**Battery vacuum lifter for stone slabs**

**Who needs it**
- Stone yards and worktop shops move polished slabs between flat stacks, saws and upright racks. Slings chip edges, and turning a slab by hand hurts people.
- The yard runs the lifter and repairs it. Seals, hoses and batteries must be changeable on site with hand tools.

**What it must do**
- Hang from a crane hook, grip a slab from above and lift 500 kg.
- Turn the slab under power through 90°, from flat to upright, in 15 s or less.
- Handle slabs 20 and 30 mm thick, from 1.5 × 0.7 m to 3.2 × 1.9 m.
- Move 60 slabs on one charge.

**Safety**
- EN 13155. At the vacuum where the warning sounds, the grip still holds twice the rated load at every angle.
- If power fails, the slab stays held for 5 minutes, its angle stays locked and the warning still works.
- Release takes two deliberate actions.
- Used in closed-off lanes, never over people and not on building sites.

**Limits**
- Hook: DIN 15401, up to no. 2.5.
- From slab face to hook seat: at most 1.1 m.
- Parked footprint: at most 1.9 × 1.3 m.
- Own mass: at most 200 kg.
- Charging: overnight, from the yards' 12 V, 5 A chargers.

**Environment**
- Wet slabs, stone sludge and grit, indoors and in open yards.

**Volume and making**
- 150 a year.
- We are a lifting-equipment maker with machining, sheet-metal, welding and assembly shops. Outside suppliers cover castings, forgings, plastics, rubber, coatings, electronics, hydraulics and pneumatics.

---

**How much suction, and where**

The slab weighs 500 × 9.81 = 4.9 kN. Hanging flat it is easy to hold. Turned up, it hangs on friction, and I assume 0.4 on wet polished stone. Pull-off and sliding add up worst not at 90° but near 68°, where the grip must supply 1.08 times what it does upright.

One big pad would be simplest. On a 3.2 m slab, a pad 640 mm square leaves 1.28 m hanging out at each end. In 20 mm stone that bends to 3ρga²/t = 6.5 N/mm², close to what some marbles break at. Four plates spread over 1,680 mm leave 0.76 m and 2.3 N/mm². So I use four plates with 480 × 230 mm seals. Inside the lips they enclose 4 × 470 × 220 mm = 0.41 m², which at 64 kPa, where the warning sounds, pulls 26.5 kN. At 60 kPa it would be 24.8 kN: twice the need upright, but only 1.9 times near 68°.

A soft lip seals well but creeps sideways. Inside each seal I therefore put a harder rubber pad, which meets the slab once the lip has given 4 mm. Its grooves let water out and vacuum in.

**Fitting small and large slabs**

Two arms slide on a 1,500 mm crossbeam, and two plate carriers slide on each arm. The arms lock 400 to 600 mm from the middle in 50 mm steps, the carriers 200 to 380 mm in 60 mm steps. Fully in, the seals cover 1,280 × 630 mm. Each plate also turns a quarter turn and is locked at both ends by a sprung plunger.

Upright, these 970 mm arms would reach 135 mm below the smallest slab's lower edge. For slabs up to 1.04 m wide a second pair therefore comes in the box, made the same way but only 630 mm long, with index holes 200 mm and stop screws 285 mm from the middle. The pairs are changed with hand tools; only the long one is drawn.

A plain clamp screw would rely on friction when the arms stand upright and the slab's weight runs along them. Each knob instead has a 7 mm pilot in a 7.5 mm index hole. One carrier's share is about 1.35 kN, so the pilot sees 1,350 / 38.5 = 35 N/mm² in shear.

The crossbeam is 80 × 40 × 5 S355 box. Lying flat, half the slab with one arm and two plates puts 2.8 kN on it, 338 mm outside the outer hinge lug. That is 0.95 kN m on a section modulus of about 12 cm³, or 80 N/mm².

**Turning the slab but not the batteries**

If everything tilted, the oil tank and batteries would go over too. So an A-frame stays level with the vacuum reserve, batteries, pump and handle, and only the crossbeam tilts with its arms and plates, on two pins at the frame's feet.

The hinge lies 150 mm above the slab's face. Upright, a 30 mm slab's centre is 165 mm from it: 4.9 kN × 0.165 m = 0.81 kN m, and about 0.9 with the beam's own weight. By hand, on a lever 0.6 m long, that would take 1.5 kN. An electric screw actuator has the power, but its nut wears in this grit and holds the slab alone. I choose a hydraulic cylinder. A relief valve caps its force if the slab jams, and a counterbalance valve on the cylinder locks both sides. A steel pipe joins that valve to the far port, so no hose holds the slab.

The rod's pin sits 85 mm in front of the hinge and 85 mm above it. The cylinder then stands plumb both flat and upright, with an 85 mm lever at each end and 120 mm midway. A 40 mm bore at 160 bar pushes 20.1 kN, or 1.7 kN m; with the 25 mm rod it pulls 12.3 kN, or 1.0 kN m. The slab needs 84 bar. Even taking the full 735 mm between pins as bare 25 mm rod, it buckles only at 74 kN.

A 0.4 cm³ pump at 2,800 rpm gives 1.1 l/min, so the 170 mm stroke takes about 12 s. At relief the pump needs 16 MPa × 0.4 cm³ / 2π = 1.0 N m, and the 800 W motor gives 2.7. The rod can draw in 10 mm past flat. That levels the empty plates, because the empty lifter hangs about 7° nose down.

Upright, the hinges carry the load plus the cylinder's push, (5.8 + 10.6) / 2 = 8.2 kN each, or 13 kN if the slab jams and the cylinder reaches relief. Taken as one load midway between lug centres 49 mm apart, 13 kN bends a 25 mm pin to 13,000 × 49 / 4 / 1,534 = 104 N/mm², and quenched and tempered 42CrMo4 yields above 650. Its greased bronze bushes see 13,000 / (25 × 22) = 24 N/mm², of some 40 for slow swings. The legs bend inboard by 14° at a knee, so the pull draws the knees together with up to 13 × tan 14° = 3.2 kN. A 25 mm box spreader takes that thrust. The left fork locates the beam and the right one floats 3.5 mm each way, since two weldments never match exactly.

**Air, current and the lines between**

The reserve is a welded 150 mm box tube of 9.7 litres, and it also carries the deck and the handle. The pump stops at 70 kPa and restarts at 67; the alarm sounds under 64. A non-return valve keeps the vacuum when the pump stops. Release is a slide valve on the handle whose catch must be lifted before the sleeve moves.

Three 12 V, 9 Ah batteries run in parallel. Tilt and vacuum have separate breakers, so cutting the tilt leaves the grip and the warning alive. With hold-to-run buttons alone, one that sticks would leave only the breaker on the deck, so a latching emergency stop beside them opens the contactor's coils: the pack motor alone loses its supply. A 9 V cell backs up the warning.

Each plate hose has its own shut-off cock and is clipped to its arm 13 mm from the hinge axis, so tilting hardly pulls on it. Slack bights feed the slides, and the motor leads lie in loops for the barrel's small swing.

**Making 150 a year**

This volume suits laser-cut plate, sawn box section and turned pins, welded together. Lugs and levers are threaded over the crossbeam before welding, and pin holes are reamed in line afterwards. Seals and pads are moulded, since 600 of each justify simple tools. Cylinder, power pack, pump, valves, knobs and fittings are bought. Most steel is zinc plated and the reserve is painted.

Frame, reserve and beam are welded first. The reserve is pinned and bolted to the legs, the beam is pinned in, and then come the cylinder with its pack, the arms and the plates. Deck, vacuum line, handle and electrics follow, with the batteries and hood last. A worn seal peels off after four dome nuts. Two knobs free the hood over batteries and pump.

**Against the brief**

The hose valves, plate switches and second contactor asked for below aren't in the model that follows; they hold up its release, as does the buyer's answer on the lean.

- 500 kg: beam, pins and cylinder have room, as worked above; the proof load of EN 13155, which also tries the welds and plates, is to be tested.
- Twice the load at the warning point: to be tested. Near 68° it is 26.5 × 0.4 / (4.9 × 1.08) = 2.0, with nothing to spare, and the 0.4 is assumed. Wet friction must be measured, and the alarm point and the pump's restart may have to rise further; at 0.36 the alarm would need 70 kPa, where the pump stops, so the seals would have to be wider.
- 90° in 15 s: the joint turns 90° in about 12 s. The loaded frame leans on its hook, though, so the slab hangs an estimated 8° short of plumb. Missed for true upright, with a fixed eye. Tilting 8° further would bring the tallest slab's top edge 950 × sin 8° = 130 mm nearer the hook, so I ask the buyer: will racks that lean 8° do?
- Slab range: met for the smallest slab, which the seals fit at 1,280 × 630 mm. Upright on the short arms, its lower edge stands 350 − 315 = 35 mm below them, and since they end flush with the seals, a slab gripped off centre stands clear too. The largest in 30 mm weighs 492 kg. Upright, its top edge stands 140 mm above the hook seat and 150 mm behind it, so its clearance to the crane's hook block is to be tested.
- Five minutes without power: to be tested. From 64 kPa the reserve can take in about 3 litres of air before the slab slips, or 0.6 l/min.
- Locked tilt, backed-up warning, two-action release: met by layout, to be tested.
- 60 slabs: 35 A for 19 s of tilting both ways and 8 A for some 15 s of pumping make about 0.22 Ah each, 13 of 27 Ah; to be tested with real leakage.
- Charging: 27 Ah at 5 A takes some 6 hours, with topping-up after it; to be tested. The charging fuse is 7.5 A, since one of 5 A would have no margin.
- Wet and grit: the vacuum filter has a water trap and the electrical box is IP56, but the breakers stand outside the hood, whose right end is open; to be tested.
- Hook seat 960 mm up, of 1,100 allowed: met. The 78 mm eye is made for the given hook.
- Parked footprint 1.68 × 1.10 m, of 1.9 × 1.3 m: met.
- Mass: about 160 kg by estimate; to be weighed.
- Repairs with hand tools: met for seals, hoses and batteries. Beside the dome nuts and hood knobs there are worm clamps, clip screws and ties on the vacuum hoses, threaded ends on the oil hoses, and the batteries' strap and terminal screws.

Weak spots remain. Holding the slab when a hose tears is missed: all plates share one vacuum circuit, which then drains faster than anyone can shut a cock; the closed-off lane covers others, but not the operator. Each plate hose needs a valve at the manifold that shuts itself on a rush of air, with a bleed that opens it again once the plate has sealed, since every grip starts with such a rush. The bleed has to be sized by trial: wide enough to open the valve within seconds, yet narrow enough for the pump to keep up with it when a hose is torn. Near 68° two of the three plates left then need 4.9 / 2 × 1.08 / 0.4 = 6.6 kN each, all that they pull at 64 kPa; whether they hold the slab is to be tested, and the seals may have to be wider. A cock left shut isn't sensed, nor would a valve be that has shut itself; each plate needs its own vacuum switch on the alarm, in its plugged second port, and how its cable follows the slides, the plate's turn and the tilt has to be worked out. The emergency stop can't open a contactor that has welded shut; only the tilt breaker can cut the motor then. This weakness remains until a second contactor, which the stop also opens, is put in series in the motor's supply. While charging, pump and alarm are off, so nothing may hang on the plates; a notice beside the charging socket says so, and whether the 9 V cell sounds the alarm if a slab does hang there is to be tested.

design.py (build123d, millimetres) builds the pieces and their assembly, and ends with product, the parts list, where each made piece names the folder of its shop programs. Its other words: bodies: what moves as one, the first standing still; joins: how the copies of a body hold; joints: a tree, each at 0 in the pose drawn; after: joints that move first; holds_by: the pair that keeps a setting, or hand, or load; stops: copies that meet at the end of a range; loops: pins that close a linkage; cables: drawn only; order: each copy with the way it comes from, and how far; show: about six seconds of the product at work; stands: false if it is held, hung or bolted down; mounted: what a wall, door or bench holds; comes_out: pulls right out; carries: the load of its use; yearly: how many are made in a year; spec: the ratings, loads, sizes and flows of such a product; drives: what moves each axis; tools: tool points with their payload. Part 1 of 4:

FILE: design.py
"""Battery vacuum lifter for stone slabs: four plates, 500 kg, hydraulic tilt.

x runs along the crossbeam, y along the arms with the operator at -y, z up from the seal faces.
The crane's hook and the mains charger are no part of it.
The A-frame, reserve and handle stay level; the crossbeam tilts with its arms and plates.
"""
import math

from build123d import *


UP, DOWN, RIGHT, LEFT, BACK, FRONT = (0, 0, 1), (0, 0, -1), (1, 0, 0), (-1, 0, 0), (0, 1, 0), (0, -1, 0)
SIDES = (-1, 1)
ON_FLOOR = (Align.CENTER, Align.CENTER, Align.MIN)

# Threads and fits
PITCH = {3: 0.5, 4: 0.7, 5: 0.8, 6: 1, 8: 1.25, 10: 1.5, 12: 1.75}
CLEAR = {3: 3.4, 4: 4.5, 5: 5.5, 6: 6.6, 8: 9, 10: 11}
SUNK = {6: 13.5, 10: 22.5}  # seats of ISO 10642 heads
G14, G38, G_PITCH, G_LENGTH = 13.16, 16.66, 1.337, 7  # ISO 228 G1/4 and G3/8, fitted with thread sealant
WELD_GAP = 0.8  # for the stock's scatter; in the welding jig a piece lies against one side of its opening
PIN_PLAY, PANEL_PLAY, LEAD_IN = 0.1, 0.3, 0.8
WELD_NUT = {8: (14, 6.5, 10.5), 12: (19, 10, 15)}  # DIN 929: across flats, height, pilot hole

# Suction plates
SEAL_L, SEAL_W, SEAL_H, SEAL_R, SEAL_FLARE = 480, 230, 20, 8, 17
SEAL_LIP, SEAL_WEB, SEAL_INNER_R, SEAL_INNER_FLARE = 5, 3, 14, 36
SEAL_BOSS, SEAL_BOSS_BORE, SEAL_SQUEEZE, SPACER_D = 18, 9.6, 1, 10
PLATE_L, PLATE_W, PLATE_T, PLATE_R = 456, 206, 8, 8
STUD_GRID, PORT_X, PORT_Y = (350, 116), 130, -52
BACKING_L, BACKING_W, BACKING_T, BACKING_R, AIR_HOLE = 436, 186, 3, 10, 10
PAD_L, PAD_W, PAD_T, PAD_R = 400, 70, 10, 10  # meets the slab when the lip has given a fifth of its height
PAD_BLOCKS, PAD_GROOVE, PAD_GROOVE_DEEP = (16, 3), 3, 3  # the tread lets the water out
PLATE_TOP = SEAL_H + PLATE_T
BACKING_Z = SEAL_H - SEAL_WEB - BACKING_T

# Carriers
CARRIER_Y, CARRIER_W, CARRIER_H, CARRIER_WALL = 380, 120, 134, 5
FOOT_L, FOOT_T, FOOT_R, FOOT_GRID, FOOT_HOLE, FOOT_STUD = 200, 8, 3, (170, 80), 10, 20
FOOT_TOP = PLATE_TOP + FOOT_T
WINDOW_PLAY, WINDOW_R, DRAIN_D, DRAIN_DROP = 2, 6, 5, 6
INSERT_W, INSERT_T, BRIDGE_Z = CARRIER_W - 2 * CARRIER_WALL - WELD_GAP, 6, 153
PIVOT_D, PIVOT_HEAD, PIVOT_HEAD_T, PIVOT_CIRCLE, PIVOT_PLAY = 36, 60, 5, 11, 0.6
FLOOR_T, THRUST_T, THRUST_PLAY = 5, 2, 0.4
PIVOT_NECK = FLOOR_T + THRUST_T + THRUST_PLAY
TURN_PIN_D, TURN_PIN_R, TURN_PIN_SUNK, PLATE_TURN = 8, 42, 2, 90  # plug welded from below
PLUNGER_D, PLUNGER_PIN, PLUNGER_IN, PLUNGER_LIFT, PLUNGER_HOLE = 10, 5, 5, 6, 5.5  # M10 x 1; it locks the plate at both ends of its turn
# A knob's pilot enters an index hole, and the solid core of its screw (M8: 6.4, M12: 9.8) bears round that hole
DOG_D, DOG_L, INDEX_D, KNOB_TURNS = {8: 4, 12: 7}, 6, 7.5, (5.5, 15)

# Arms and crossbeam
ARM_X, ARM_Z, ARM_L, ARM_W, ARM_H, ARM_WALL = 600, 100, 970, 60, 100, 4
BEAM_L, BEAM_W, BEAM_H, BEAM_WALL, BEAM_Z = 1500, 80, 40, 5, 95
ARM_TOP = ARM_Z + ARM_H / 2
ARM_HOLES, ARM_STOP = [CARRIER_Y - 60 * k for k in range(4)], 455
SLEEVE_W, SLEEVE_H, SLEEVE_WALL, SLEEVE_IN, SLEEVE_OUT, LOCK_X = 90, 50, 4, 35, 93, 75
ARM_WINDOW_Z = BEAM_Z - ARM_Z - WELD_GAP / 2
BEAM_HOLES, BEAM_STOP = [ARM_X + LOCK_X - 50 * k for k in range(6)], 735
STOP_HEAD, INNER_STOP = 13, (20, 6, 20)
INNER_STOP_X = BEAM_HOLES[-2] - LOCK_X - SLEEVE_IN  # the arm stops on the last hole but one, where its carriers tilt past the electrical box with 30 to spare, and its plates with 15
CLIP_W, CLIP_T, CLIP_SCREW_Y, CLIP_HOSE_Y = 15, 1.5, -26, 8.2  # holds both hoses on the arm where the hinge's axis crosses it

# Tilt hinge and lever
HINGE_Z, TILT = 150, 90
HINGE_PIN_D, HINGE_PIN_L, HINGE_PIN_OUT = 25, 71, 10
GREASE_BORE, GREASE_DEEP, GREASE_THREAD, GREASE_HOLE = 5, 42, 9, 3
BOSS_D, BOSS_L, BUSH_D, BUSH_L, BUSH_FLANGE, BUSH_PRESS, END_PLAY = 40, 28, 30, 11, 2, 0.05, 0.5
LUG_T, HINGE_LUG_R, COLLAR, COLLAR_R = 10, 28, 12, 8
FLOAT = 3  # the left fork locates the beam; the right one is wider by so much a side, for the scatter of the two weldments
FORKS = {-1: BOSS_L / 2 + BUSH_FLANGE + END_PLAY, 1: BOSS_L / 2 + BUSH_FLANGE + END_PLAY + FLOAT}
GREASE_Z = -LUG_T - sum(FORKS.values()) / 2
KEEPER_L, KEEPER_W, KEEPER_T, KEEPER_BITE, KEEPER_HOLES, KEEPER_DROP = 50, 22, 5, 4, 32, 21
LEVER = 85  # the rod's pin lies so far in front of the hinge, and so far above it
LEVER_FORK, ROD_EYE_D, ROD_EYE_W, ROD_BALL_D, ROD_BALL_W = 16, 53, 19, 29, 24  # the rod end's spherical bearing floats 4 each way on its pin
LUG_PIN, LEVER_PIN = (0, HINGE_Z - BEAM_Z), (-LEVER, HINGE_Z + LEVER - BEAM_Z)
WEB_H, WEB_T, WEB_HOLE = BEAM_H, 10, 14  # the block between the levers, on the beam's front

# A-frame
EYE_TOP, EYE_HOLE, EYE_R, EYE_DROP, EYE_T = 960, 78, 71, 9, 15
EYE_TAB_W, EYE_TAB_H, EYE_SLOT_R = 70, 30, 4
EYE_Z = EYE_TOP - EYE_HOLE / 2
HEAD_W, HEAD_WALL, HEAD_Z = 50, 5, 855
LEG_X, LEG_T, LEG_LEAN, LEG_KNEE, LEG_L, LEG_BEND_R = 236, 8, 14, 253, 642, 20
LEG_R, LEG_FRONT, LEG_HEEL, LEG_TOP_R = 32, 85, 35, 5
LEG_BOLTS, LEG_PINS, LEG_PIN_D = [(-67, 204), (10, 230)], [(-67, 230), (10, 204)], 10  # the spring pins leave the reserve no play on the legs
SPREADER_W, SPREADER_WALL, SPREADER_Y, SPREADER_Z = 25, 3, -15, 275  # just above the knees, behind the reserve
LEAN = math.radians(LEG_LEAN)
KNEE_RUN = (LEG_BEND_R + LEG_T / 2) * math.tan(LEAN / 2)
HEAD_HALF, SPREADER_HALF = [LEG_X - (z - LEG_KNEE) * math.tan(LEAN) - LEG_T / 2 / math.cos(LEAN) for z in (HEAD_Z, SPREADER_Z)]
CYL_PIN_Z, CYL_PIN_D, CYL_LUG_R, CYL_FORK = 800, 20, 22, 32
CYL_PIN_HEAD, CYL_PIN_HEAD_T, CYL_PIN_THREAD = 28, 5, 19
CYL_PIN_L, ROD_PIN_L = [2 * (fork + LUG_T) + END_PLAY for fork in (CYL_FORK, LEVER_FORK)]
PIN_WASHER = (8.4, 24, 2)  # ISO 7093 M8

# Cylinder and power pack
BARREL_D, BORE_D, ROD_D, BARREL_L, CYL_EYE_D = 50, 40, 25, 320, 42
PISTON_TOP, PISTON_L, STROKE = 60, 40, 2 * LEVER
BACK_STROKE = 10  # from flat the rod draws in so much further, which levels the plates of the empty lifter on its hook
CYL_FLAT = CYL_PIN_Z - HINGE_Z - LEVER
OIL_PORTS, OIL_BOSS = (45, 280), 38
HOLDING_X, HOLDING_W, HOLDING_Z, HOLDING_PORTS = (10, 40), 40, (-72, 16), (-22, -52)  # about the piston side's port
PIPE_X, PIPE_D, TEE_TOP, TEST_Z, TEST_L = 25, 10, 85, 40, 108  # about the rod side's port
MOUNT_W, MOUNT_H, MOUNT_T, MOUNT_GRID, CYL_PAD, CYL_PAD_T = 96, 120, 12, (76, 80), 33, 9
PACK_Z, BLOCK_X, BLOCK_W, BLOCK_H, PACK_HOLES, PACK_THREAD = 687, (-15, 26), 136, 132, 82, 20
BLOCK_MID = sum(BLOCK_X) / 2
PACK_Y = -LEVER - CYL_PAD - MOUNT_T - BLOCK_W / 2
MOTOR_D, MOTOR_X, MOTOR_STUDS, BRUSH_X, BRUSH_ANGLE = 112, (-213, -57), (-150, -120), -184, 55
FLANGE_D, FLANGE_T, FLANGE_GRID = 152, 4, (96, 96)
OIL_SPIGOT_D, OIL_SPIGOT_L, OIL_WALL, OIL_BEAD = 108, 16, 3, 0.6
OIL_NECK_D, OIL_TANK_X, OIL_TANK_Z, FILLER_X, FILLER_TOP = 126, (59, 172), (-74, 100), 130, 120
BLOCK_PORTS = (-32, 36)

# Reserve, deck and hood
RESERVE_L, RESERVE_W, RESERVE_WALL, RESERVE_Y, RESERVE_Z = 480, 150, 4, -230, 305
RESERVE_FRONT, RESERVE_TOP, RESERVE_BOTTOM = RESERVE_Y - RESERVE_W / 2, RESERVE_Z + RESERVE_W / 2, RESERVE_Z - RESERVE_W / 2
END_T, END_RIM, END_R, END_TAIL = 8, 5, 8, (-90, 27, 185, 247)
SENSE_PORT, DRAIN_PORT = (-285, 335), (-292, 243)
FILTER_PORT, FEED_PORT, SOCKET_D, SOCKET_L, SOCKET_PILOT = (-160, 302), (178, 312), 28, 24, 22
RAIL_X, RAIL_L, RAIL_W, RAIL_T, RAIL_HOLES = 104, 136, 25, 12, 110
DECK_X, DECK_Y, DECK_T, DECK_R, DECK_BEND_R = (-203, 228), (-407, -128), 5, 10, 5
DECK_Z = RESERVE_TOP + RAIL_T
DECK_TOP = DECK_Z + DECK_T
TAB_W, TAB_DROP = 110, 60
HOOD_X, HOOD_Y, HOOD_H, HOOD_T, HOOD_LIP = (-94, 225), (-378, -132), 121, 1.5, 28
HOOD_KNOBS, HOOD_KNOB_Y = (-58, 180), -395
HOOD_SKIRT, HOOD_NOTCH = 20, (49, 50)
BACK_Y, BACK_TAB, BACK_TAB_X, BACK_SLOT = HOOD_Y[1] - 2 * HOOD_T, 20, -58, 4
BACK_FOOT, BACK_FOOT_X, BACK_HOLE, BACK_HOLES_X = 22, 72, 13, (90, 205)
TRIM_W, TRIM_H, TRIM_BACK, TRIM_GROOVE = 5, 8, 1.5, 1.2  # on the edges that the leads pass

# Under the hood, and the breakers on the deck to the left of it
BATTERY, BATTERY_X, BATTERY_Y, POST_X, POST_H = (151, 65, 94), -12, -256.5, (38, 64), 12
STRAP_X, STRAP_W, STRAP_T, STRAP_FOOT, STRAP_HOLE = -30, 30, 2, 21, 13
FOAM_T, FOAM_SQUEEZE = 6, 2
STRAP_SPAN, STRAP_H = 3 * BATTERY[1] + 1, BATTERY[2] + FOAM_T - FOAM_SQUEEZE
TRAY_W, TRAY_L, TRAY_LIP = BATTERY[0] + 2 * HOOD_T, STRAP_SPAN + 2 * STRAP_FOOT, 14
TRAY_TOP = DECK_TOP + HOOD_T
PUMP_X, PUMP_Y, PUMP_W, PUMP_H, PUMP_D, PUMP_HEAD = 160, -328, 106, 78, 75, 26
PUMP_FEET, PUMP_FEET_Y, PUMP_FOOT_T, BOBBIN_H = (80, 82), 86, 3, 10
BREAKER_AT, BREAKER, BREAKER_HOLES = (-172, -182), (48, 74, 28), 60
PUMP_BREAKER_AT, PUMP_BREAKER_W, BREAKER_LUG_Y, BREAKER_LUG_Z = (-118, -214), 20, 16, 16

# Vacuum line
MANIFOLD_X, MANIFOLD_Z, MANIFOLD_L, MANIFOLD_W, MANIFOLD_H, MANIFOLD_TOP = 130, 356, 136, 30, 35, 14
MANIFOLD_Y = DECK_Y[0] - DECK_BEND_R - DECK_T - MANIFOLD_W / 2
MANIFOLD_BORE, MANIFOLD_PORTS, MANIFOLD_SCREWS, MANIFOLD_SCREW_DROP = 15.25, 28, 84, 15.5
MANIFOLD_SENSE = 16
ELBOW_STEM, ELBOW_LEG, ELBOW_LONG, FITTING_D, AIR_BORE = 21, 22, 38, 21, 10
TEE_L, TEE_BRANCH, COCK_L, TAIL_L, HOSE_D, TUBE_D = 46, 26, 36, 32, 16, 8
GAUGE_D, GAUGE_RISE, FILTER_W, CHECK_L, UNION_L = 63, 55, 80, 45, 30
SWITCH_AT, SWITCH_BOX, SWITCH_HOLES = (-160, -330), (85, 130, 45), (-45, 10)
VALVE_X, VALVE_RISE, VALVE_LUG_T, VALVE_LUG_W, SPOOL_D, VALVE_END = 8, 50, 5, 34, 22, -69
VALVE_TRAVEL, VALVE_NECK, CATCH_X, CATCH_LIFT = 12, 12, -50, 3

# Handle
STAY_X, STAY_W, STAY_H, STAY_WALL, STAY_Y = 217, 30, 20, 2, (-602, -200)
HOLDER_W, HOLDER_H, HOLDER_Y, STAY_KNOB_Y = 35, 25, (-358, -162), -340
STAY_Z = RESERVE_BOTTOM - RAIL_T - HOLDER_H / 2
BAR_Y, BAR_Z, BAR_L, BAR_D, BAR_WALL = -587, STAY_Z + STAY_H / 2, 780, 22, 2
GRIP_L, GRIP_D, GRIP_END = 118, 31, 4
STATION, STATION_Y, STATION_HOLES, BUTTON_PITCH = (70, 175, 54), -478, 110, 40
STOP_RING = (46, 1.5, 29.4)  # yellow, round the emergency stop's collar
STAY_INDEX, STATION_ACCESS = 4.5, 9  # the button box's screws have their heads inside the stay

# Electrical box on the left leg
BOX, BOX_LID, BOX_WALL, BOX_R, BOX_Y, BOX_ALONG = (240, 200, 110), 22, 3, 10, -25, 250
BOX_BOLT_X, BOX_BOLTS, LID_SCREWS = 20, (-80, 0, 80), (220, 180)
PANEL_D, PANEL_X, PANEL_Y = 22, (-14, -44, -74), 20
NOTICE, NOTICE_AT = (80, 40, 1), (48, 20)  # beside the charging socket
GLAND_Z, GLAND_L, POWER_X, SIGNAL_X = 26, 24, (55, 85), (-14, -44, -74, 22)
CHASSIS, CHASSIS_R, CONTACTOR, CONTACTOR_HOLES = (196, 180, 2), 6, (56, 80, 48), 96
BOARD, BOARD_X, BOARD_HOLES, STANDOFF_L = (100, 110, 1.6), -44, (92, 102), 8
PLUG_OUT = 10
CELL, CELL_HOLDER, CELL_FLOOR, CELL_AT = (48.5, 26.5, 17.5), (54, 29.5, 19.3), 2.5, (-14, 22)  # IEC 6LR61, on the board
CELL_PEGS, CELL_PEG_D = [(-13.2, -11.1), (0.3, 11.2), (13.8, -11.1)], 2.3
# The board's plugs: place on its edge, the way each faces, poles
PLUGS = {"supply": (BOARD[0] / 2, -25, 0, 2), "pump": (SIGNAL_X[0] - BOARD_X, -BOARD[1] / 2, -90, 2),
         "charger": (PANEL_X[0] - BOARD_X, BOARD[1] / 2, 90, 2), "meter": (PANEL_X[1] - BOARD_X, BOARD[1] / 2, 90, 2),
         "alarm": (PANEL_X[2] - BOARD_X, BOARD[1] / 2, 90, 2), "coils": (BOARD[0] / 2, 25, 0, 4),
         "switch": (SIGNAL_X[1] - BOARD_X, -BOARD[1] / 2, -90, 4), "buttons": (SIGNAL_X[2] - BOARD_X, -BOARD[1] / 2, -90, 4)}


# ---------------------------------------------------------------- helpers

def at(x, y, z, up=UP, along=None):
    """A place whose z points along up."""
    return Location(Plane((x, y, z), x_dir=along or (BACK if abs(up[0]) == 1 else RIGHT), z_dir=up))


def grid(size):
    return [(i * size[0] / 2, j * size[1] / 2) for i in SIDES for j in SIDES]


def tangent(point, centre, radius, side):
    """Where a line from the point touches the circle."""
    dx, dy = point[0] - centre[0], point[1] - centre[1]
    angle = math.atan2(dy, dx) + side * math.acos(radius / math.hypot(dx, dy))
    return centre[0] + radius * math.cos(angle), centre[1] + radius * math.sin(angle)


def nearest(shape, *points):
    return [shape.vertices().sort_by_distance((*p, 0))[0] for p in points]


def hollow_section(w, h, wall):
    """Cold-formed box section to EN 10219, with corners of twice its wall."""
    with BuildSketch() as section:
        RectangleRounded(w, h, 2 * wall)
        RectangleRounded(w - 2 * wall, h - 2 * wall, wall, mode=Mode.SUBTRACT)
    return section.sketch


def folded(points, t, r):
    """Section of a sheet folded at right angles; the metal lies left of the points, and r is the inside radius."""
    face = [Vector(p) for p in points]
    normals = [Vector(a.Y - b.Y, b.X - a.X).normalized() for a, b in zip(face, face[1:])]
    other = [p + n * t for p, n in zip(face, [normals[0], *(a + b for a, b in zip(normals, normals[1:])), normals[-1]])]
    with BuildSketch() as section:
        Polygon(*[(p.X, p.Y) for p in face + other[::-1]], align=None)
        for k in range(1, len(face) - 1):
            outer, inner = (face[k], other[k]) if normals[k - 1].cross(normals[k]).Z > 0 else (other[k], face[k])
            fillet(nearest(section, (inner.X, inner.Y)), r)
            fillet(nearest(section, (outer.X, outer.Y)), r + t)
    return section.sketch


def rod(d, a, b):
    """A cylinder from a to b."""
    way = Vector(b) - Vector(a)
    return Solid.make_cylinder(d / 2, way.length, Plane(a, z_dir=way))


def hexagon(flats, a, b):
    """A hexagon bar from a to b."""
    way = Vector(b) - Vector(a)
    with BuildPart() as bar:
        with BuildSketch(Plane(a, x_dir=BACK if abs(way.X) > 1e-6 and abs(way.Y) < 1e-6 else RIGHT, z_dir=way)):
            RegularPolygon(flats / 2, 6, major_radius=False)
        extrude(amount=way.length)
    return bar.part


def turned(points, axis=Axis.Z):
    """A body of revolution from (radius, height) about z, or from (length, radius) about x."""
    with BuildPart() as body:
        with BuildSketch(Plane.XZ):
            Polygon(*points, align=None)
        revolve(axis=axis)
    return body.part


UNDERSIDE = Plane((0, 0, 0), x_dir=RIGHT, z_dir=DOWN)


# ---------------------------------------------------------------- A-frame

def make_eye():
    """Takes a DIN 15401 hook up to no. 2.5; its tab stands in the head's slot."""
    shoulder = HEAD_Z + HEAD_W / 2 - EYE_Z
    with BuildPart() as eye:
        with BuildSketch():
            with BuildLine():
                Polyline((-EYE_R, -EYE_DROP), (-EYE_R, shoulder), (-EYE_TAB_W / 2, shoulder), (-EYE_TAB_W / 2, shoulder - EYE_TAB_H),
                         (EYE_TAB_W / 2, shoulder - EYE_TAB_H), (EYE_TAB_W / 2, shoulder), (EYE_R, shoulder), (EYE_R, -EYE_DROP))
                CenterArc((0, -EYE_DROP), EYE_R, 0, 180)
            make_face()
            Circle(EYE_HOLE / 2, mode=Mode.SUBTRACT)
        extrude(amount=EYE_T)
    return eye.part


def make_head():
    with BuildPart() as head:
        extrude(Plane.YZ * hollow_section(HEAD_W, HEAD_W, HEAD_WALL), HEAD_HALF + HEAD_W, both=True)
        for s in SIDES:
            split(bisect_by=Plane((s * HEAD_HALF, 0, 0), z_dir=(s * math.cos(LEAN), 0, math.sin(LEAN))), keep=Keep.BOTTOM)
        with BuildSketch():
            RectangleRounded(EYE_TAB_W + 2 * EYE_SLOT_R, EYE_T + WELD_GAP, EYE_SLOT_R)
        extrude(amount=HEAD_W, mode=Mode.SUBTRACT)
    return head.part


def make_spreader():
    """Holds the knees apart, which the load draws together; its mitres lie against the leaning legs"""
    with BuildPart() as spreader:
        extrude(Plane.YZ * hollow_section(SPREADER_W, SPREADER_W, SPREADER_WALL), SPREADER_HALF + SPREADER_W, both=True)
        for s in SIDES:
            split(bisect_by=Plane((s * SPREADER_HALF, 0, 0), z_dir=(s * math.cos(LEAN), 0, math.sin(LEAN))), keep=Keep.BOTTOM)
    return spreader.part


def make_cylinder_lug():
    """About its pin; the notch lies against the head's front and underside."""
    front, under = LEVER - HEAD_W / 2, HEAD_Z - HEAD_W / 2 - CYL_PIN_Z
    reach = HEAD_W - 2 * HEAD_WALL
    top, heel = (front - COLLAR, under + reach), (front + reach, under - COLLAR)
    with BuildPart() as lug:
        with BuildSketch():
            Polygon(tangent(heel, (0, 0), CYL_LUG_R, -1), heel, (front + reach, under), (front, under), (front, under + reach), top,
                    tangent(top, (0, 0), CYL_LUG_R, 1), align=None)
            Circle(CYL_LUG_R)
        extrude(amount=LUG_T)
        Hole(CYL_PIN_D / 2)
    return lug.part


def leg_foot():
    """A leg below its knee, about the hinge."""
    knee, heel = LEG_KNEE - HINGE_Z - KNEE_RUN, (-LEG_FRONT, LEG_HEEL)
    with BuildSketch() as foot:
        Polygon((LEG_R, 0), (LEG_R, knee), (-LEG_FRONT, knee), heel, tangent(heel, (0, 0), LEG_R, 1), align=None)
        Circle(LEG_R)
        with Locations((0, WELD_GAP / 2)):
            Circle((BOSS_D + WELD_GAP) / 2, mode=Mode.SUBTRACT)
        with Locations(*[(y, z - HINGE_Z) for y, z in LEG_BOLTS]):
            Circle(CLEAR[10] / 2, mode=Mode.SUBTRACT)
        with Locations(*[(y, z - HINGE_Z) for y, z in LEG_PINS]):
            Circle(LEG_PIN_D / 2, mode=Mode.SUBTRACT)
    return foot.sketch


def leg_blade(with_box):
    """A leg above its knee, from the end of the bend."""
    length = LEG_L - KNEE_RUN
    with BuildSketch() as blade:
        Polygon((LEG_R, 0), (LEG_R, length), (-LEG_R, length), (-LEG_FRONT, LEG_HEEL), (-LEG_FRONT, 0), align=None)
        fillet(blade.vertices().group_by(Axis.Y)[-1], LEG_TOP_R)
        if with_box:
            with Locations(*[(BOX_Y - BOX_BOLT_X, BOX_ALONG - KNEE_RUN + y) for y in BOX_BOLTS]):
                Circle(CLEAR[6] / 2, mode=Mode.SUBTRACT)
    return blade.sketch


def leg(way, with_box):
    """Bent inboard at the knee: toward its own +z if way is 1."""
    knee = Axis((0, LEG_KNEE - HINGE_Z - KNEE_RUN, LEG_T / 2 + way * (LEG_BEND_R + LEG_T / 2)), (way, 0, 0))
    with BuildPart() as part:
        extrude(leg_foot(), LEG_T)
        revolve(part.faces().sort_by(Axis.Y)[-1], knee, LEG_LEAN)
        extrude((Pos(0, knee.position.Y) * leg_blade(with_box)).rotate(knee, LEG_LEAN), LEG_T)
    return part.part


def make_left_leg():
    return leg(1, True)


def make_right_leg():
    return leg(-1, False)


def make_hinge_boss():
    with BuildPart() as boss:
        Cylinder(BOSS_D / 2, BOSS_L)
        Hole(BUSH_D / 2)
        chamfer(boss.edges().filter_by(GeomType.CIRCLE), LEAD_IN)
    return boss.part


def make_hinge_bush():
    """Its flange, on z = 0, is the thrust washer."""
    bore, seat, lead = HINGE_PIN_D / 2, (BUSH_D + BUSH_PRESS) / 2, LEAD_IN / 2
    with BuildPart() as bush:
        with BuildSketch(Plane.XZ):
            Polygon((bore + lead, BUSH_FLANGE), (BOSS_D / 2, BUSH_FLANGE), (BOSS_D / 2, 0), (seat, 0), (seat, LEAD_IN - BUSH_L),
                    (seat - LEAD_IN, -BUSH_L), (bore, -BUSH_L), (bore, BUSH_FLANGE - lead), align=None)
        revolve(axis=Axis.Z)
    return bush.part


def make_hinge_pin():
    """z = 0 is the outer lug's face; the keeper lies in the slot, and grease comes out between the two bushes."""
    d = HINGE_PIN_D - PIN_PLAY
    with BuildPart() as pin:
        with Locations((0, 0, HINGE_PIN_OUT - HINGE_PIN_L)):
            Cylinder(d / 2, HINGE_PIN_L, align=ON_FLOOR)
        chamfer(pin.edges().filter_by(GeomType.CIRCLE), LEAD_IN)
        with Locations((0, KEEPER_BITE - HINGE_PIN_D / 2, -WELD_GAP / 2)):
            Box(HINGE_PIN_D, HINGE_PIN_D, KEEPER_T + WELD_GAP, align=(Align.CENTER, Align.MAX, Align.MIN), mode=Mode.SUBTRACT)
        with Locations((0, 0, HINGE_PIN_OUT)):
            Hole(GREASE_BORE / 2, GREASE_DEEP)
            Hole(6 / 2, GREASE_THREAD)
        with Locations(at(0, -d / 2, GREASE_Z, FRONT)):
            Hole(GREASE_HOLE / 2, d / 2)
    return pin.part


def make_keeper():
    """Axle keeper after DIN 15058, about the pin's axis."""
    with BuildPart() as keeper:
        with BuildSketch():
            with Locations((0, KEEPER_BITE - HINGE_PIN_D / 2 - WELD_GAP / 2 - KEEPER_W / 2)):
                RectangleRounded(KEEPER_L, KEEPER_W, FOOT_R)
            with Locations(*[(s * KEEPER_HOLES / 2, -KEEPER_DROP) for s in SIDES]):
                Circle(CLEAR[6] / 2, mode=Mode.SUBTRACT)
        extrude(amount=KEEPER_T)
    return keeper.part


def headed_pin(length):
    """A little longer than its fork, so that the screw clamps the washer on its end."""
    with BuildPart() as pin:
        Cylinder(CYL_PIN_HEAD / 2, CYL_PIN_HEAD_T, align=ON_FLOOR)
        with Locations((0, 0, -length)):
            Cylinder((CYL_PIN_D - PIN_PLAY) / 2, length, align=ON_FLOOR)
        rims = pin.edges().filter_by(GeomType.CIRCLE).sort_by(Axis.Z)
        chamfer([rims[0], rims[-1]], LEAD_IN)
        with Locations(at(0, 0, -length, DOWN)):
            Hole(8 / 2, CYL_PIN_THREAD)
            Hole(6.8 / 2, CYL_PIN_THREAD + 4)
    return pin.part


def make_cylinder_pin():
    return headed_pin(CYL_PIN_L)


def make_rod_pin():
    return headed_pin(ROD_PIN_L)


# ---------------------------------------------------------------- crossbeam and arms

def make_crossbeam():
    with BuildPart() as beam:
        extrude(Plane.YZ * hollow_section(BEAM_W, BEAM_H, BEAM_WALL), BEAM_L / 2, both=True)
        with BuildSketch(Plane.XZ):
            with Locations(*[(s * x, 0) for s in SIDES for x in BEAM_HOLES]):
                Circle(INDEX_D / 2)
            with Locations(*[(s * BEAM_STOP, 0) for s in SIDES]):
                Circle(CLEAR[8] / 2)
        extrude(amount=BEAM_W, mode=Mode.SUBTRACT)
    return beam.part


def make_inner_stop():
    """Welded to the crossbeam's rear face"""
    with BuildPart() as stop:
        Box(*INNER_STOP)
    return stop.part


def beam_collar(pin, radius, corners):
    """A plate that is threaded onto the crossbeam and runs out to a pin; corners: the two of its collar from which its flanks rise."""
    w, h = BEAM_W / 2 + COLLAR, BEAM_H / 2 + COLLAR
    first, last = [(i * w, j * h) for i, j in corners]
    between = [p for p in [(-w, h), (-w, -h), (w, -h), (w, h)] if p not in (first, last) and p[1] < 0]
    with BuildSketch() as collar:
        Polygon(tangent(first, pin, radius, -1), first, *between, last, tangent(last, pin, radius, 1), align=None)
        fillet(nearest(collar, first, *between, last), COLLAR_R)
        with Locations(pin):
            Circle(radius)
        with Locations((0, WELD_GAP / 2)):
            RectangleRounded(BEAM_W + WELD_GAP, BEAM_H + WELD_GAP, 2 * BEAM_WALL, mode=Mode.SUBTRACT)
    return collar.sketch


def make_hinge_lug():
    with BuildPart() as lug:
        extrude(beam_collar(LUG_PIN, HINGE_LUG_R, [(-1, 1), (1, 1)]), LUG_T)
        with Locations(LUG_PIN):
            Hole(HINGE_PIN_D / 2)
            with Locations(*[(s * KEEPER_HOLES / 2, -KEEPER_DROP) for s in SIDES]):
                Hole(6 / 2)
    return lug.part


def make_lever():
    with BuildPart() as lever:
        extrude(beam_collar(LEVER_PIN, CYL_LUG_R, [(-1, -1), (1, 1)]), LUG_T)
        with Locations(LEVER_PIN):
            Hole(CYL_PIN_D / 2)
    return lever.part


def make_lever_web():
    """Spaces the levers, and is welded to them."""
    with BuildPart() as web:
        with BuildSketch():
            Rectangle(2 * LEVER_FORK, WEB_H)
            Circle(WEB_HOLE / 2, mode=Mode.SUBTRACT)
        extrude(amount=WEB_T)
    return web.part


def make_arm():
    with BuildPart() as arm:
        extrude(Plane.XZ * hollow_section(ARM_W, ARM_H, ARM_WALL), ARM_L / 2, both=True)
        with BuildSketch(Plane.YZ):
            with Locations((0, ARM_WINDOW_Z)):
                RectangleRounded(SLEEVE_W + WELD_GAP, SLEEVE_H + WELD_GAP, 2 * SLEEVE_WALL)
        extrude(amount=ARM_W, both=True, mode=Mode.SUBTRACT)
        with BuildSketch():
            with Locations(*[(0, s * y) for s in SIDES for y in ARM_HOLES]):
                Circle(INDEX_D / 2)
            with Locations(*[(0, s * ARM_STOP) for s in SIDES]):
                Circle(CLEAR[8] / 2)
            with Locations((0, CLIP_SCREW_Y)):
                Circle(5 / 2)
        extrude(amount=ARM_H, mode=Mode.SUBTRACT)
    return arm.part


def make_arm_sleeve():
    with BuildPart() as sleeve:
        extrude(Plane.YZ.offset(-SLEEVE_IN) * hollow_section(SLEEVE_W, SLEEVE_H, SLEEVE_WALL), SLEEVE_IN + SLEEVE_OUT)
        with BuildSketch(Plane.XZ):
            with Locations((LOCK_X, 0)):
                Circle(WELD_NUT[12][2] / 2)
        extrude(amount=SLEEVE_W, mode=Mode.SUBTRACT)
    return sleeve.part


# ---------------------------------------------------------------- carriers and suction plates

WINDOW = (ARM_W + WINDOW_PLAY, ARM_H + WINDOW_PLAY)
WINDOW_Z = ARM_Z + WINDOW_PLAY / 2 - FOOT_TOP
PIVOT_SCREWS = [tuple(Vector(PIVOT_CIRCLE, 0).rotate(Axis.Z, 120 * k))[:2] for k in range(3)]
PLUNGER_AT = (-TURN_PIN_R, 0)
PLUNGER_HOLES = [PLUNGER_AT, (0, TURN_PIN_R)]


def make_carrier():
    """A window in each wall: the arm passes two, and a finger reaches the index plunger through a third."""
    with BuildPart() as carrier:
        extrude(hollow_section(CARRIER_W, CARRIER_W, CARRIER_WALL), CARRIER_H)
        for wall in (Plane.XZ, Plane.YZ):
            with BuildSketch(wall):
                with Locations((0, WINDOW_Z)):
                    RectangleRounded(*WINDOW, WINDOW_R)
                with Locations((0, CARRIER_H - DRAIN_DROP)):
                    Circle(DRAIN_D / 2)
            extrude(amount=CARRIER_W, both=True, mode=Mode.SUBTRACT)
    return carrier.part


def make_carrier_bridge():
    with BuildPart() as bridge:
        with BuildSketch():
            with Locations((0, WELD_GAP / 2)):
                RectangleRounded(INSERT_W, INSERT_W, CARRIER_WALL)
            Circle(WELD_NUT[12][2] / 2, mode=Mode.SUBTRACT)
        extrude(amount=INSERT_T)
    return bridge.part


def make_carrier_floor():
    """Welded from above, before the bridge goes in. The plate's pin runs a quarter turn in the slot"""
    with BuildPart() as floor:
        with BuildSketch():
            with Locations((0, WELD_GAP / 2)):
                RectangleRounded(INSERT_W, INSERT_W, CARRIER_WALL)
            Circle((PIVOT_D + PIVOT_PLAY) / 2, mode=Mode.SUBTRACT)
            SlotArc(Edge.make_circle(TURN_PIN_R, start_angle=0, end_angle=PLATE_TURN), TURN_PIN_D + PIVOT_PLAY, mode=Mode.SUBTRACT)
        extrude(amount=FLOOR_T)
        with Locations(PLUNGER_AT):
            Hole(PLUNGER_D / 2)
    return floor.part


def make_pivot():
    with BuildPart() as pivot:
        Cylinder(PIVOT_D / 2, PIVOT_NECK, align=ON_FLOOR)
        with Locations((0, 0, PIVOT_NECK)):
            Cylinder(PIVOT_HEAD / 2, PIVOT_HEAD_T, align=ON_FLOOR)
        rims = pivot.edges().filter_by(GeomType.CIRCLE).sort_by(Axis.Z)
        chamfer([rims[0], rims[-1]], LEAD_IN)
        with Locations(*PIVOT_SCREWS):
            Hole(6 / 2)
    return pivot.part


def make_thrust_washer():
    """The plate hangs on it, and nothing preloads it: 11 kg turn with under 1 N m."""
    with BuildPart() as washer:
        with BuildSketch():
            Circle(PIVOT_HEAD / 2)
            Circle((PIVOT_D + PIVOT_PLAY) / 2, mode=Mode.SUBTRACT)
        extrude(amount=THRUST_T)
    return washer.part


def make_foot():
    with BuildPart() as foot:
        with BuildSketch():
            RectangleRounded(FOOT_L, CARRIER_W, FOOT_R)
            with Locations(*grid(FOOT_GRID)):
                Circle(FOOT_HOLE / 2, mode=Mode.SUBTRACT)
        extrude(amount=FOOT_T)
        with Locations((TURN_PIN_R, 0)):
            Hole(TURN_PIN_D / 2)
        with Locations(*PLUNGER_HOLES):
            Hole(PLUNGER_HOLE / 2)
        with Locations(UNDERSIDE), Locations(*PIVOT_SCREWS):
            CounterSinkHole(CLEAR[6] / 2, SUNK[6] / 2, counter_sink_angle=90)
    return foot.part


PORTS = [(s * PORT_X, PORT_Y) for s in SIDES]


def make_suction_plate():
    """The foot's studs are welded on, so that they don't pierce it."""
    with BuildPart() as plate:
        with BuildSketch():
            RectangleRounded(PLATE_L, PLATE_W, PLATE_R)
            with Locations(*grid(STUD_GRID)):
                Circle(CLEAR[6] / 2, mode=Mode.SUBTRACT)
        extrude(amount=PLATE_T)
        with Locations(*PORTS):
            Hole(G38 / 2)
    return plate.part


def seal_outside():
    with BuildPart() as body:
        with BuildSketch():
            RectangleRounded(SEAL_L, SEAL_W, SEAL_R)
        extrude(amount=SEAL_H, taper=SEAL_FLARE)
    return body.part


def make_seal():
    """40 Shore A. Its web is bonded to the plate, and each stud squeezes a boss, which seals its hole."""
    with BuildPart() as seal:
        add(seal_outside())
        with BuildSketch():
            RectangleRounded(SEAL_L - 2 * SEAL_LIP, SEAL_W - 2 * SEAL_LIP, SEAL_INNER_R)
        extrude(amount=SEAL_H - SEAL_WEB, taper=SEAL_INNER_FLARE, mode=Mode.SUBTRACT)
        with Locations(*[(x, y, SEAL_H - SEAL_WEB - SEAL_SQUEEZE) for x, y in grid(STUD_GRID)]):
            Cylinder(SEAL_BOSS / 2, SEAL_SQUEEZE, align=ON_FLOOR)
            Hole(SEAL_BOSS_BORE / 2)
        with Locations(*PORTS):
            Hole(AIR_HOLE / 2)
    return seal.part


def make_backing_sheet():
    with BuildPart() as sheet:
        with BuildSketch():
            RectangleRounded(BACKING_L, BACKING_W, BACKING_R)
            with Locations(*PORTS):
                Circle(AIR_HOLE / 2, mode=Mode.SUBTRACT)
        extrude(amount=BACKING_T)
        with Locations(*grid(STUD_GRID)):
            Hole(6 / 2)
    return sheet.part


def pad_outside():
    with BuildPart() as body:
        with BuildSketch():
            RectangleRounded(PAD_L, PAD_W, PAD_R)
        extrude(amount=PAD_T)
    return body.part


def make_friction_pad():
    """60 Shore A. Its grooves run out into the vacuum all round, so the whole face draws, and the blocks press the water off a wet slab."""
    along, across = PAD_BLOCKS
    with BuildPart() as pad:
        add(pad_outside())
        with BuildSketch():
            with GridLocations(PAD_L / along, 0, along - 1, 1):
                Rectangle(PAD_GROOVE, PAD_W)
            with GridLocations(0, PAD_W / across, 1, across - 1):
                Rectangle(PAD_L, PAD_GROOVE)
        extrude(amount=PAD_GROOVE_DEEP, mode=Mode.SUBTRACT)
    return pad.part


# ---------------------------------------------------------------- reserve, deck, hood

def make_reserve_shell():
    with BuildPart() as shell:
        extrude(Plane.YZ * hollow_section(RESERVE_W, RESERVE_W, RESERVE_WALL), RESERVE_L / 2, both=True)
        with BuildSketch(Plane.XZ):
            with Locations(*[(x, z - RESERVE_Z) for x, z in (FILTER_PORT, FEED_PORT)]):
                Circle(SOCKET_PILOT / 2)
        extrude(amount=RESERVE_W, mode=Mode.SUBTRACT)
    return shell.part


def from_reserve(y, z):
    return y - RESERVE_Y, z - RESERVE_Z


def reserve_end(port):
    """Shuts the shell, and reaches back to the leg."""
    rim, (heel, back, low, high) = RESERVE_W / 2 + END_RIM, END_TAIL
    with BuildPart() as end:
        with BuildSketch() as outline:
            Polygon((-rim, -rim), (rim, -rim), from_reserve(heel, low), from_reserve(back, low), from_reserve(back, high), (rim, rim), (-rim, rim), align=None)
            fillet(outline.vertices(), END_R)
            with Locations(*[from_reserve(*p) for p in LEG_BOLTS]):
                Circle(CLEAR[10] / 2, mode=Mode.SUBTRACT)
        extrude(amount=END_T)
        with Locations(from_reserve(*port)):
            Hole(G14 / 2)
        with Locations(*[from_reserve(*p) for p in LEG_PINS]):
            Hole(LEG_PIN_D / 2)
    return end.part


def make_left_reserve_end():
    return reserve_end(SENSE_PORT)


def make_right_reserve_end():
    return reserve_end(DRAIN_PORT)


def make_port_socket():
    """Tapped G3/8; its pilot stands in the shell's wall."""
    with BuildPart() as socket:
        Cylinder(SOCKET_D / 2, SOCKET_L, align=ON_FLOOR)
        with Locations((0, 0, -RESERVE_WALL)):
            Cylinder((SOCKET_PILOT - WELD_GAP) / 2, RESERVE_WALL, align=ON_FLOOR)
        rims = socket.edges().filter_by(GeomType.CIRCLE).sort_by(Axis.Z)
        chamfer([rims[0], rims[-1]], LEAD_IN)
        Hole(G38 / 2)
    return socket.part


def make_deck_rail():
    with BuildPart() as rail:
        Box(RAIL_W, RAIL_L, RAIL_T, align=ON_FLOOR)
        with Locations(*[(0, s * RAIL_HOLES / 2) for s in SIDES]):
            Hole(6 / 2)
    return rail.part


def make_holder_pad():
    with BuildPart() as pad:
        Box(RAIL_W, RAIL_L, RAIL_T, align=ON_FLOOR)
    return pad.part


DECK_SCREWS = [(x, RESERVE_Y + y) for x, y in grid((2 * RAIL_X, RAIL_HOLES))]
STRAP_SCREWS = [(STRAP_X, BATTERY_Y + s * (STRAP_SPAN / 2 + STRAP_HOLE)) for s in SIDES]
BOBBINS = [(PUMP_X + x, PUMP_Y + PUMP_FEET_Y + y) for x, y in grid(PUMP_FEET)]
BACK_SCREWS = [(x, BACK_Y - BACK_HOLE) for x in BACK_HOLES_X]
BREAKER_SCREWS = [(x, y + s * BREAKER_HOLES / 2) for x, y in (BREAKER_AT, PUMP_BREAKER_AT) for s in SIDES]
SWITCH_SCREWS = [(SWITCH_AT[0], SWITCH_AT[1] + y) for y in SWITCH_HOLES]
MANIFOLD_FIXINGS = [(MANIFOLD_X + s * MANIFOLD_SCREWS / 2, MANIFOLD_Z - MANIFOLD_SCREW_DROP - DECK_Z) for s in SIDES]


def deck_outline():
    with BuildSketch() as outline:
        with Locations((DECK_X[0], DECK_Y[0])):
            RectangleRounded(DECK_X[1] - DECK_X[0], DECK_Y[1] - DECK_Y[0], DECK_R, align=Align.MIN)
        with Locations(*DECK_SCREWS):
            Circle(CLEAR[6] / 2, mode=Mode.SUBTRACT)
        with Locations(*SWITCH_SCREWS):
            Circle(CLEAR[4] / 2, mode=Mode.SUBTRACT)
        with Locations((BACK_TAB_X, BACK_Y - HOOD_T / 2)):
            Rectangle(BACK_TAB + 2, BACK_SLOT, mode=Mode.SUBTRACT)
    return outline.sketch


def make_deck():
    """The manifold hangs on the tab that is folded down in front."""
    face = DECK_Y[0] - DECK_BEND_R
    with BuildPart() as deck:
        extrude(deck_outline(), DECK_T)
        tab = folded([(face, -TAB_DROP), (face, 0), (DECK_Y[0] + DECK_T, 0)], DECK_T, DECK_BEND_R)
        extrude(Plane.YZ.offset(MANIFOLD_X) * tab, TAB_W / 2, both=True)
        with Locations(*[(x, HOOD_KNOB_Y) for x in HOOD_KNOBS], *STRAP_SCREWS, *BACK_SCREWS, *BOBBINS, *BREAKER_SCREWS):
            Hole(5 / 2)
        with BuildSketch(Plane.XZ.offset(-face)):
            with Locations(*MANIFOLD_FIXINGS):
                Circle(5 / 2)
        extrude(amount=DECK_T, mode=Mode.SUBTRACT)
    return deck.part


FLAP_Y = (HOOD_Y[0] + 3 * HOOD_T, HOOD_Y[1] - 3 * HOOD_T)


def make_hood():
    """Rests on its back panel, and two knobs hold the lip: it comes off forward, from under the power pack. The right end is open for air."""
    (left, right), (front, back), t = HOOD_X, HOOD_Y, HOOD_T
    with BuildPart() as hood:
        section = folded([(back, HOOD_H - HOOD_SKIRT), (back, HOOD_H), (front, HOOD_H), (front, t), (front - HOOD_LIP, t)], t, t)
        extrude(Plane.YZ.offset(left) * section, right - left)
        flap = folded([(left + t, HOOD_H), (left - 2 * t, HOOD_H), (left - 2 * t, t)], t, t)
        extrude(Plane.XZ.offset(-FLAP_Y[1]) * flap, FLAP_Y[1] - FLAP_Y[0])
        with Locations((left - t, FLAP_Y[1], 0)):
            Box(t, *HOOD_NOTCH, align=(Align.MAX, Align.MAX, Align.MIN), mode=Mode.SUBTRACT)
        with Locations(*[(x, HOOD_KNOB_Y) for x in HOOD_KNOBS]):
            Hole(CLEAR[6] / 2)
    return hood.part


def back_outline():
    """Above the foot's bend, with the tab that stands in the deck's slot."""
    left, t = HOOD_X[0] + TRIM_BACK, HOOD_T
    with BuildSketch() as outline:
        with Locations((left, 2 * t)):
            Rectangle(HOOD_X[1] - left, HOOD_H - 3 * t, align=Align.MIN)
        with Locations((BACK_TAB_X, -DECK_T)):
            Rectangle(BACK_TAB, DECK_T + 2 * t, align=(Align.CENTER, Align.MIN))
    return outline.sketch


def make_back_panel():
    """Shuts the hood at the rear"""
    with BuildPart() as panel:
        extrude(back_outline(), HOOD_T)
        extrude(Plane.YZ.offset(BACK_FOOT_X) * folded([(0, BACK_FOOT), (0, 0), (BACK_FOOT, 0)], HOOD_T, HOOD_T), HOOD_X[1] - BACK_FOOT_X)
        with Locations(*[at(x, 0, BACK_HOLE, FRONT) for x in BACK_HOLES_X]):
            Hole(CLEAR[5] / 2)
    return panel.part


def make_battery_tray():
    half = TRAY_W / 2 + HOOD_T
    with BuildPart() as tray:
        extrude(Plane.XZ * folded([(-half, TRAY_LIP), (-half, 0), (half, 0), (half, TRAY_LIP)], HOOD_T, HOOD_T), TRAY_L / 2, both=True)
        with Locations(*[(x - BATTERY_X, y - BATTERY_Y) for x, y in STRAP_SCREWS]):
            Hole(CLEAR[5] / 2)
    return tray.part


def make_battery_strap():
    half = STRAP_SPAN / 2
    with BuildPart() as strap:
        section = folded([(-half - STRAP_FOOT, 0), (-half, 0), (-half, STRAP_H), (half, STRAP_H), (half, 0), (half + STRAP_FOOT, 0)], STRAP_T, STRAP_T)
        extrude(Plane.YZ * section, STRAP_W / 2, both=True)
        with Locations(*[(0, s * (half + STRAP_HOLE)) for s in SIDES]):
            Hole(CLEAR[5] / 2)
    return strap.part


def make_battery_pad():
    with BuildPart() as pad:
        with BuildSketch():
            RectangleRounded(STRAP_W, STRAP_SPAN - 4 * STRAP_T, FOOT_R)
        extrude(amount=FOAM_T)
    return pad.part


def make_manifold():
    """About its bore: G3/8 at both ends and twice on top, G1/4 for the gauge and, below, for the alarm's tube."""
    with BuildPart() as manifold:
        with Locations((0, 0, MANIFOLD_TOP)):
            Box(MANIFOLD_L, MANIFOLD_W, MANIFOLD_H, align=(Align.CENTER, Align.CENTER, Align.MAX))
            with Locations(*[(s * MANIFOLD_PORTS, 0) for s in SIDES]):
                Hole(G38 / 2, MANIFOLD_TOP)
            Hole(G14 / 2, MANIFOLD_TOP)
        with Locations(at(MANIFOLD_SENSE, 0, MANIFOLD_TOP - MANIFOLD_H, DOWN)):
            Hole(G14 / 2, G_LENGTH + 3)
            Hole(11.8 / 2, MANIFOLD_H - MANIFOLD_TOP)
        with Locations(Plane.YZ):
            Hole(MANIFOLD_BORE / 2)
        with Locations(*[at(s * MANIFOLD_L / 2, 0, 0, (s, 0, 0)) for s in SIDES]):
            Hole(G38 / 2, G_LENGTH + 3)
        with Locations(*[at(s * MANIFOLD_SCREWS / 2, 0, -MANIFOLD_SCREW_DROP, FRONT) for s in SIDES]):
            Hole(CLEAR[5] / 2)
    return manifold.part


# ---------------------------------------------------------------- handle

def stay_holder(way):
    """The clamp knob's nut sits on its inboard side."""
    with BuildPart() as holder:
        extrude(Plane.XZ.offset(STAY_KNOB_Y - HOLDER_Y[1]) * hollow_section(HOLDER_W, HOLDER_H, STAY_WALL), HOLDER_Y[1] - HOLDER_Y[0])
        with BuildSketch(Plane.YZ):
            Circle(WELD_NUT[8][2] / 2)
        extrude(amount=way * HOLDER_W, mode=Mode.SUBTRACT)
    return holder.part


def make_stay_holder():
    return stay_holder(1)


def stay(inboard, with_station):
    """About the saddle in which the handle bar lies. The knob's dog point enters its inboard wall."""
    with BuildPart() as part:
        extrude(Plane.XZ.offset(BAR_Y - STAY_Y[1]) * hollow_section(STAY_W, STAY_H, STAY_WALL), STAY_Y[1] - STAY_Y[0])
        with Locations(at(0, 0, STAY_H / 2, RIGHT)):
            Hole(BAR_D / 2)
        with Locations(at(inboard * STAY_W / 2, STAY_KNOB_Y - BAR_Y, 0, (inboard, 0, 0))):
            Hole(STAY_INDEX / 2, STAY_WALL)
        if with_station:
            with Locations(*[(0, STATION_Y - BAR_Y + s * STATION_HOLES / 2) for s in SIDES]):
                Hole(CLEAR[4] / 2)
                Cylinder(STATION_ACCESS / 2, STAY_H, align=(Align.CENTER, Align.CENTER, Align.MAX), mode=Mode.SUBTRACT)
    return part.part


def make_left_stay():
    return stay(1, True)


def make_right_stay():
    return stay(-1, False)


def make_handle_bar():
    with BuildPart() as bar:
        with BuildSketch(Plane.YZ):
            Circle(BAR_D / 2)
            Circle(BAR_D / 2 - BAR_WALL, mode=Mode.SUBTRACT)
        extrude(amount=BAR_L / 2, both=True)
    return bar.part


def make_valve_lug():
    with BuildPart() as lug:
        with BuildSketch():
            Rectangle(VALVE_LUG_W, VALVE_RISE, align=(Align.CENTER, Align.MIN))
            Circle(BAR_D / 2, mode=Mode.SUBTRACT)
            with Locations((0, VALVE_RISE)):
                Circle(VALVE_LUG_W / 2)
                Circle((SPOOL_D + WELD_GAP) / 2, mode=Mode.SUBTRACT)
        extrude(amount=VALVE_LUG_T)
    return lug.part


# ---------------------------------------------------------------- made pieces of the pack and the electrics

PACK_SCREWS = [(BLOCK_MID, s * PACK_HOLES / 2) for s in SIDES]


def make_pack_mount():
    """Between the barrel's pad and the pack's two M10 feet"""
    with BuildPart() as mount:
        with BuildSketch():
            RectangleRounded(MOUNT_W, MOUNT_H, WINDOW_R)
        extrude(amount=MOUNT_T)
        with Locations(*grid(MOUNT_GRID)):
            Hole(8 / 2)
        with Locations(UNDERSIDE), Locations(*PACK_SCREWS):
            CounterSinkHole(CLEAR[10] / 2, SUNK[10] / 2, counter_sink_angle=90)
    return mount.part


CONTACTOR_X = sum(POWER_X) / 2
CONTACTOR_STUDS = [(CONTACTOR_X, s * CONTACTOR_HOLES / 2) for s in SIDES]
STANDOFFS, STANDOFF_D = [(BOARD_X + x, y) for x, y in grid(BOARD_HOLES)], 4.2


def make_chassis():
    with BuildPart() as chassis:
        with BuildSketch():
            RectangleRounded(*CHASSIS[:2], CHASSIS_R)
            with Locations(*[(BOX_BOLT_X, y) for y in BOX_BOLTS]):
                Circle(CLEAR[6] / 2, mode=Mode.SUBTRACT)
        extrude(amount=CHASSIS[2])
        with Locations(*STANDOFFS):
            Hole(STANDOFF_D / 2)
        with Locations(*CONTACTOR_STUDS):
            Hole(4 / 2)
    return chassis.part


def make_control_board():
    with BuildPart() as board:
        with BuildSketch():
            Rectangle(*BOARD[:2])
            with Locations(*grid(BOARD_HOLES)):
                Circle(3.2 / 2, mode=Mode.SUBTRACT)
            with Locations(CELL_AT), Locations(*CELL_PEGS):
                Circle(CELL_PEG_D / 2, mode=Mode.SUBTRACT)
        extrude(amount=BOARD[2])
    return board.part

# ---------------------------------------------------------------- bought: cylinder and power pack

def make_cylinder_barrel():
    """About its upper pin, which runs in PTFE-lined bushes. G1/4 ports; the pad carries the power pack."""
    bottom = PISTON_TOP + PISTON_L + BACK_STROKE + STROKE
    with BuildPart() as barrel:
        add(turned([(0, -12), (16, -12), (BARREL_D / 2, -26), (BARREL_D / 2, 20 - BARREL_L), (27, 20 - BARREL_L), (27, 3 - BARREL_L), (24, -BARREL_L), (0, -BARREL_L)]))
        add(rod(CYL_EYE_D, (END_PLAY - CYL_FORK, 0, 0), (CYL_FORK - END_PLAY, 0, 0)))
        with Locations((0, CYL_PAD_T / 2 - CYL_PAD, PACK_Z - CYL_PIN_Z)):
            Box(MOUNT_W, CYL_PAD_T, MOUNT_H)
        for drop in OIL_PORTS:
            add(rod(22, (0, 0, -drop), (OIL_BOSS, 0, -drop)))
        add(turned([(0, -38), (10, -38), (10, -PISTON_TOP), (BORE_D / 2, -PISTON_TOP), (BORE_D / 2, -bottom), (16, -bottom), (16, -bottom - 18),
                    (ROD_D / 2, -bottom - 18), (ROD_D / 2, -BARREL_L), (0, -BARREL_L)]), mode=Mode.SUBTRACT)
        for drop in OIL_PORTS:
            add([rod(6, (0, 0, -drop), (OIL_BOSS, 0, -drop)), rod(G14, (OIL_BOSS - 10, 0, -drop), (OIL_BOSS, 0, -drop))], mode=Mode.SUBTRACT)
        with Locations(Plane.YZ):
            Hole(CYL_PIN_D / 2)
        with Locations(*[at(x, 0, PACK_Z - CYL_PIN_Z + z, FRONT) for x, z in grid(MOUNT_GRID)]):
            Hole(CLEAR[8] / 2)
    return barrel.part


def make_cylinder_rod():
    """Its rod end holds a maintenance-free spherical bearing with a wide inner ring, drawn in one with it"""
    top = PISTON_TOP + BACK_STROKE
    with BuildPart() as piston:
        add(rod(BORE_D - 0.1, (0, 0, -top), (0, 0, -top - PISTON_L)))
        add(rod(ROD_D - 0.1, (0, 0, -top), (0, 0, ROD_BALL_D / 2 + 5 - CYL_FLAT)))
        add([rod(d, (-w / 2, 0, -CYL_FLAT), (w / 2, 0, -CYL_FLAT)) for d, w in ((ROD_EYE_D, ROD_EYE_W), (ROD_BALL_D, ROD_BALL_W))])
        with Locations(at(0, 0, -CYL_FLAT, RIGHT)):
            Hole(CYL_PIN_D / 2)
    return piston.part


def make_pack_block():
    """About the motor's axis, with the bell housing and the gear pump on its two faces. In front: the relief valve between two plugs."""
    front = -BLOCK_W / 2
    with BuildPart() as block:
        with Locations((BLOCK_MID, 0, 0)):
            Box(BLOCK_X[1] - BLOCK_X[0], BLOCK_W, BLOCK_H)
        chamfer(block.edges().filter_by(Axis.X), 4)
        for z, d, high in ((30, 19, 4), (-10, 26, 5), (-34, 17, 7)):
            add(rod(d, (BLOCK_MID, front, z), (BLOCK_MID, front - high, z)))
        add(hexagon(19, (BLOCK_MID, front, -10), (BLOCK_MID, front - 18, -10)))
        for z, deep in ((30, 4), (-10, 18), (-34, 7)):
            add(hexagon(7, (BLOCK_MID, front - deep, z), (BLOCK_MID, front - deep + 4, z)), mode=Mode.SUBTRACT)
        with Locations(*[(BLOCK_MID, y, BLOCK_H / 2) for y in BLOCK_PORTS]):
            Hole(G14 / 2, 11)
        with Locations(*[at(x, BLOCK_W / 2, z, BACK) for x, z in PACK_SCREWS]):
            Hole(10 / 2, PACK_THREAD)
        add([bell_housing(), gear_pump()])
    return block.part


def bell_housing():
    rear, face = MOTOR_X[1], BLOCK_X[0]
    with BuildPart() as bell:
        add(turned([(rear, 20), (rear, FLANGE_D / 2), (rear + 7, FLANGE_D / 2), (rear + 8.5, 67), (face - 3, 67), (face, 64), (face, 20), (face - 6, 20), (face - 6, 58),
                    (rear + 6, 58), (rear + 6, 20)], Axis.X))
        with Locations(*[at(rear, y, z, LEFT) for y, z in grid(FLANGE_GRID)]):
            Hole(6 / 2, 12)
    return bell.part


def make_pack_motor():
    """Its two terminal studs point to the rear."""
    (end, face), r = MOTOR_X, MOTOR_D / 2
    with BuildPart() as motor:
        add(turned([(end, 0), (end, r - 8), (end + 6, r), (BRUSH_X - 1, r), (BRUSH_X - 1, r - 1), (face - 28, r - 1), (face - 28, r + 1), (face - 8, r + 1), (face - 8, r - 2), (face, r - 2), (face, 0)], Axis.X))
        add([rod(FLANGE_D, (face - FLANGE_T, 0, 0), (face, 0, 0)), rod(16, (face, 0, 0), (BLOCK_X[0], 0, 0))])
        with Locations(*[at(face, y, z, RIGHT) for y, z in grid(FLANGE_GRID)]):
            Hole(CLEAR[6] / 2)
        for x in MOTOR_STUDS:
            add(hexagon(13, (x, 0, 0), (x, r + 10, 0)))
    return motor.part


def make_brush_cover():
    """Four caps over the brushes, on one band."""
    r = MOTOR_D / 2
    with BuildPart() as cover:
        with BuildSketch(*[Plane(Rot(90 * k - BRUSH_ANGLE, 0, 0) * Pos(0, 0, r - 8)) for k in range(4)]):
            RectangleRounded(38, 40, 6)
        extrude(amount=13)
        add(rod(MOTOR_D + 0.6, (-1, 0, 0), (1, 0, 0)))
        add([rod(MOTOR_D, (-20, 0, 0), (-1, 0, 0)), rod(MOTOR_D - 2, (-1, 0, 0), (20, 0, 0))], mode=Mode.SUBTRACT)
    return cover.part


def neck_bead():
    """The tank's neck snaps into a groove of the spigot, and the band keeps it there"""
    r, x = OIL_SPIGOT_D / 2, BLOCK_X[1]
    return turned([(x + 4, r), (x + 6, r - OIL_BEAD), (x + 8, r - OIL_BEAD), (x + 8, r)], Axis.X)


def gear_pump():
    """Inside the tank, with its suction pipe and strainer"""
    face = BLOCK_X[1]
    with BuildPart() as pump:
        with BuildSketch(Plane.YZ.offset(face)):
            RectangleRounded(50, 62, 14)
        extrude(amount=55)
        add(rod(OIL_SPIGOT_D, (face, 0, 0), (face + OIL_SPIGOT_L, 0, 0)))
        chamfer(pump.edges().filter_by(GeomType.CIRCLE).filter_by(lambda e: e.radius > OIL_SPIGOT_D / 4).sort_by(Axis.X)[-1], 2)
        add(neck_bead(), mode=Mode.SUBTRACT)
        add([rod(14, (face + 55, 0, -10), (face + 85, 0, -10)), rod(14, (face + 78, 0, -10), (face + 78, 0, -36)), rod(40, (face + 78, 0, -36), (face + 78, 0, -49))])
    return pump.part
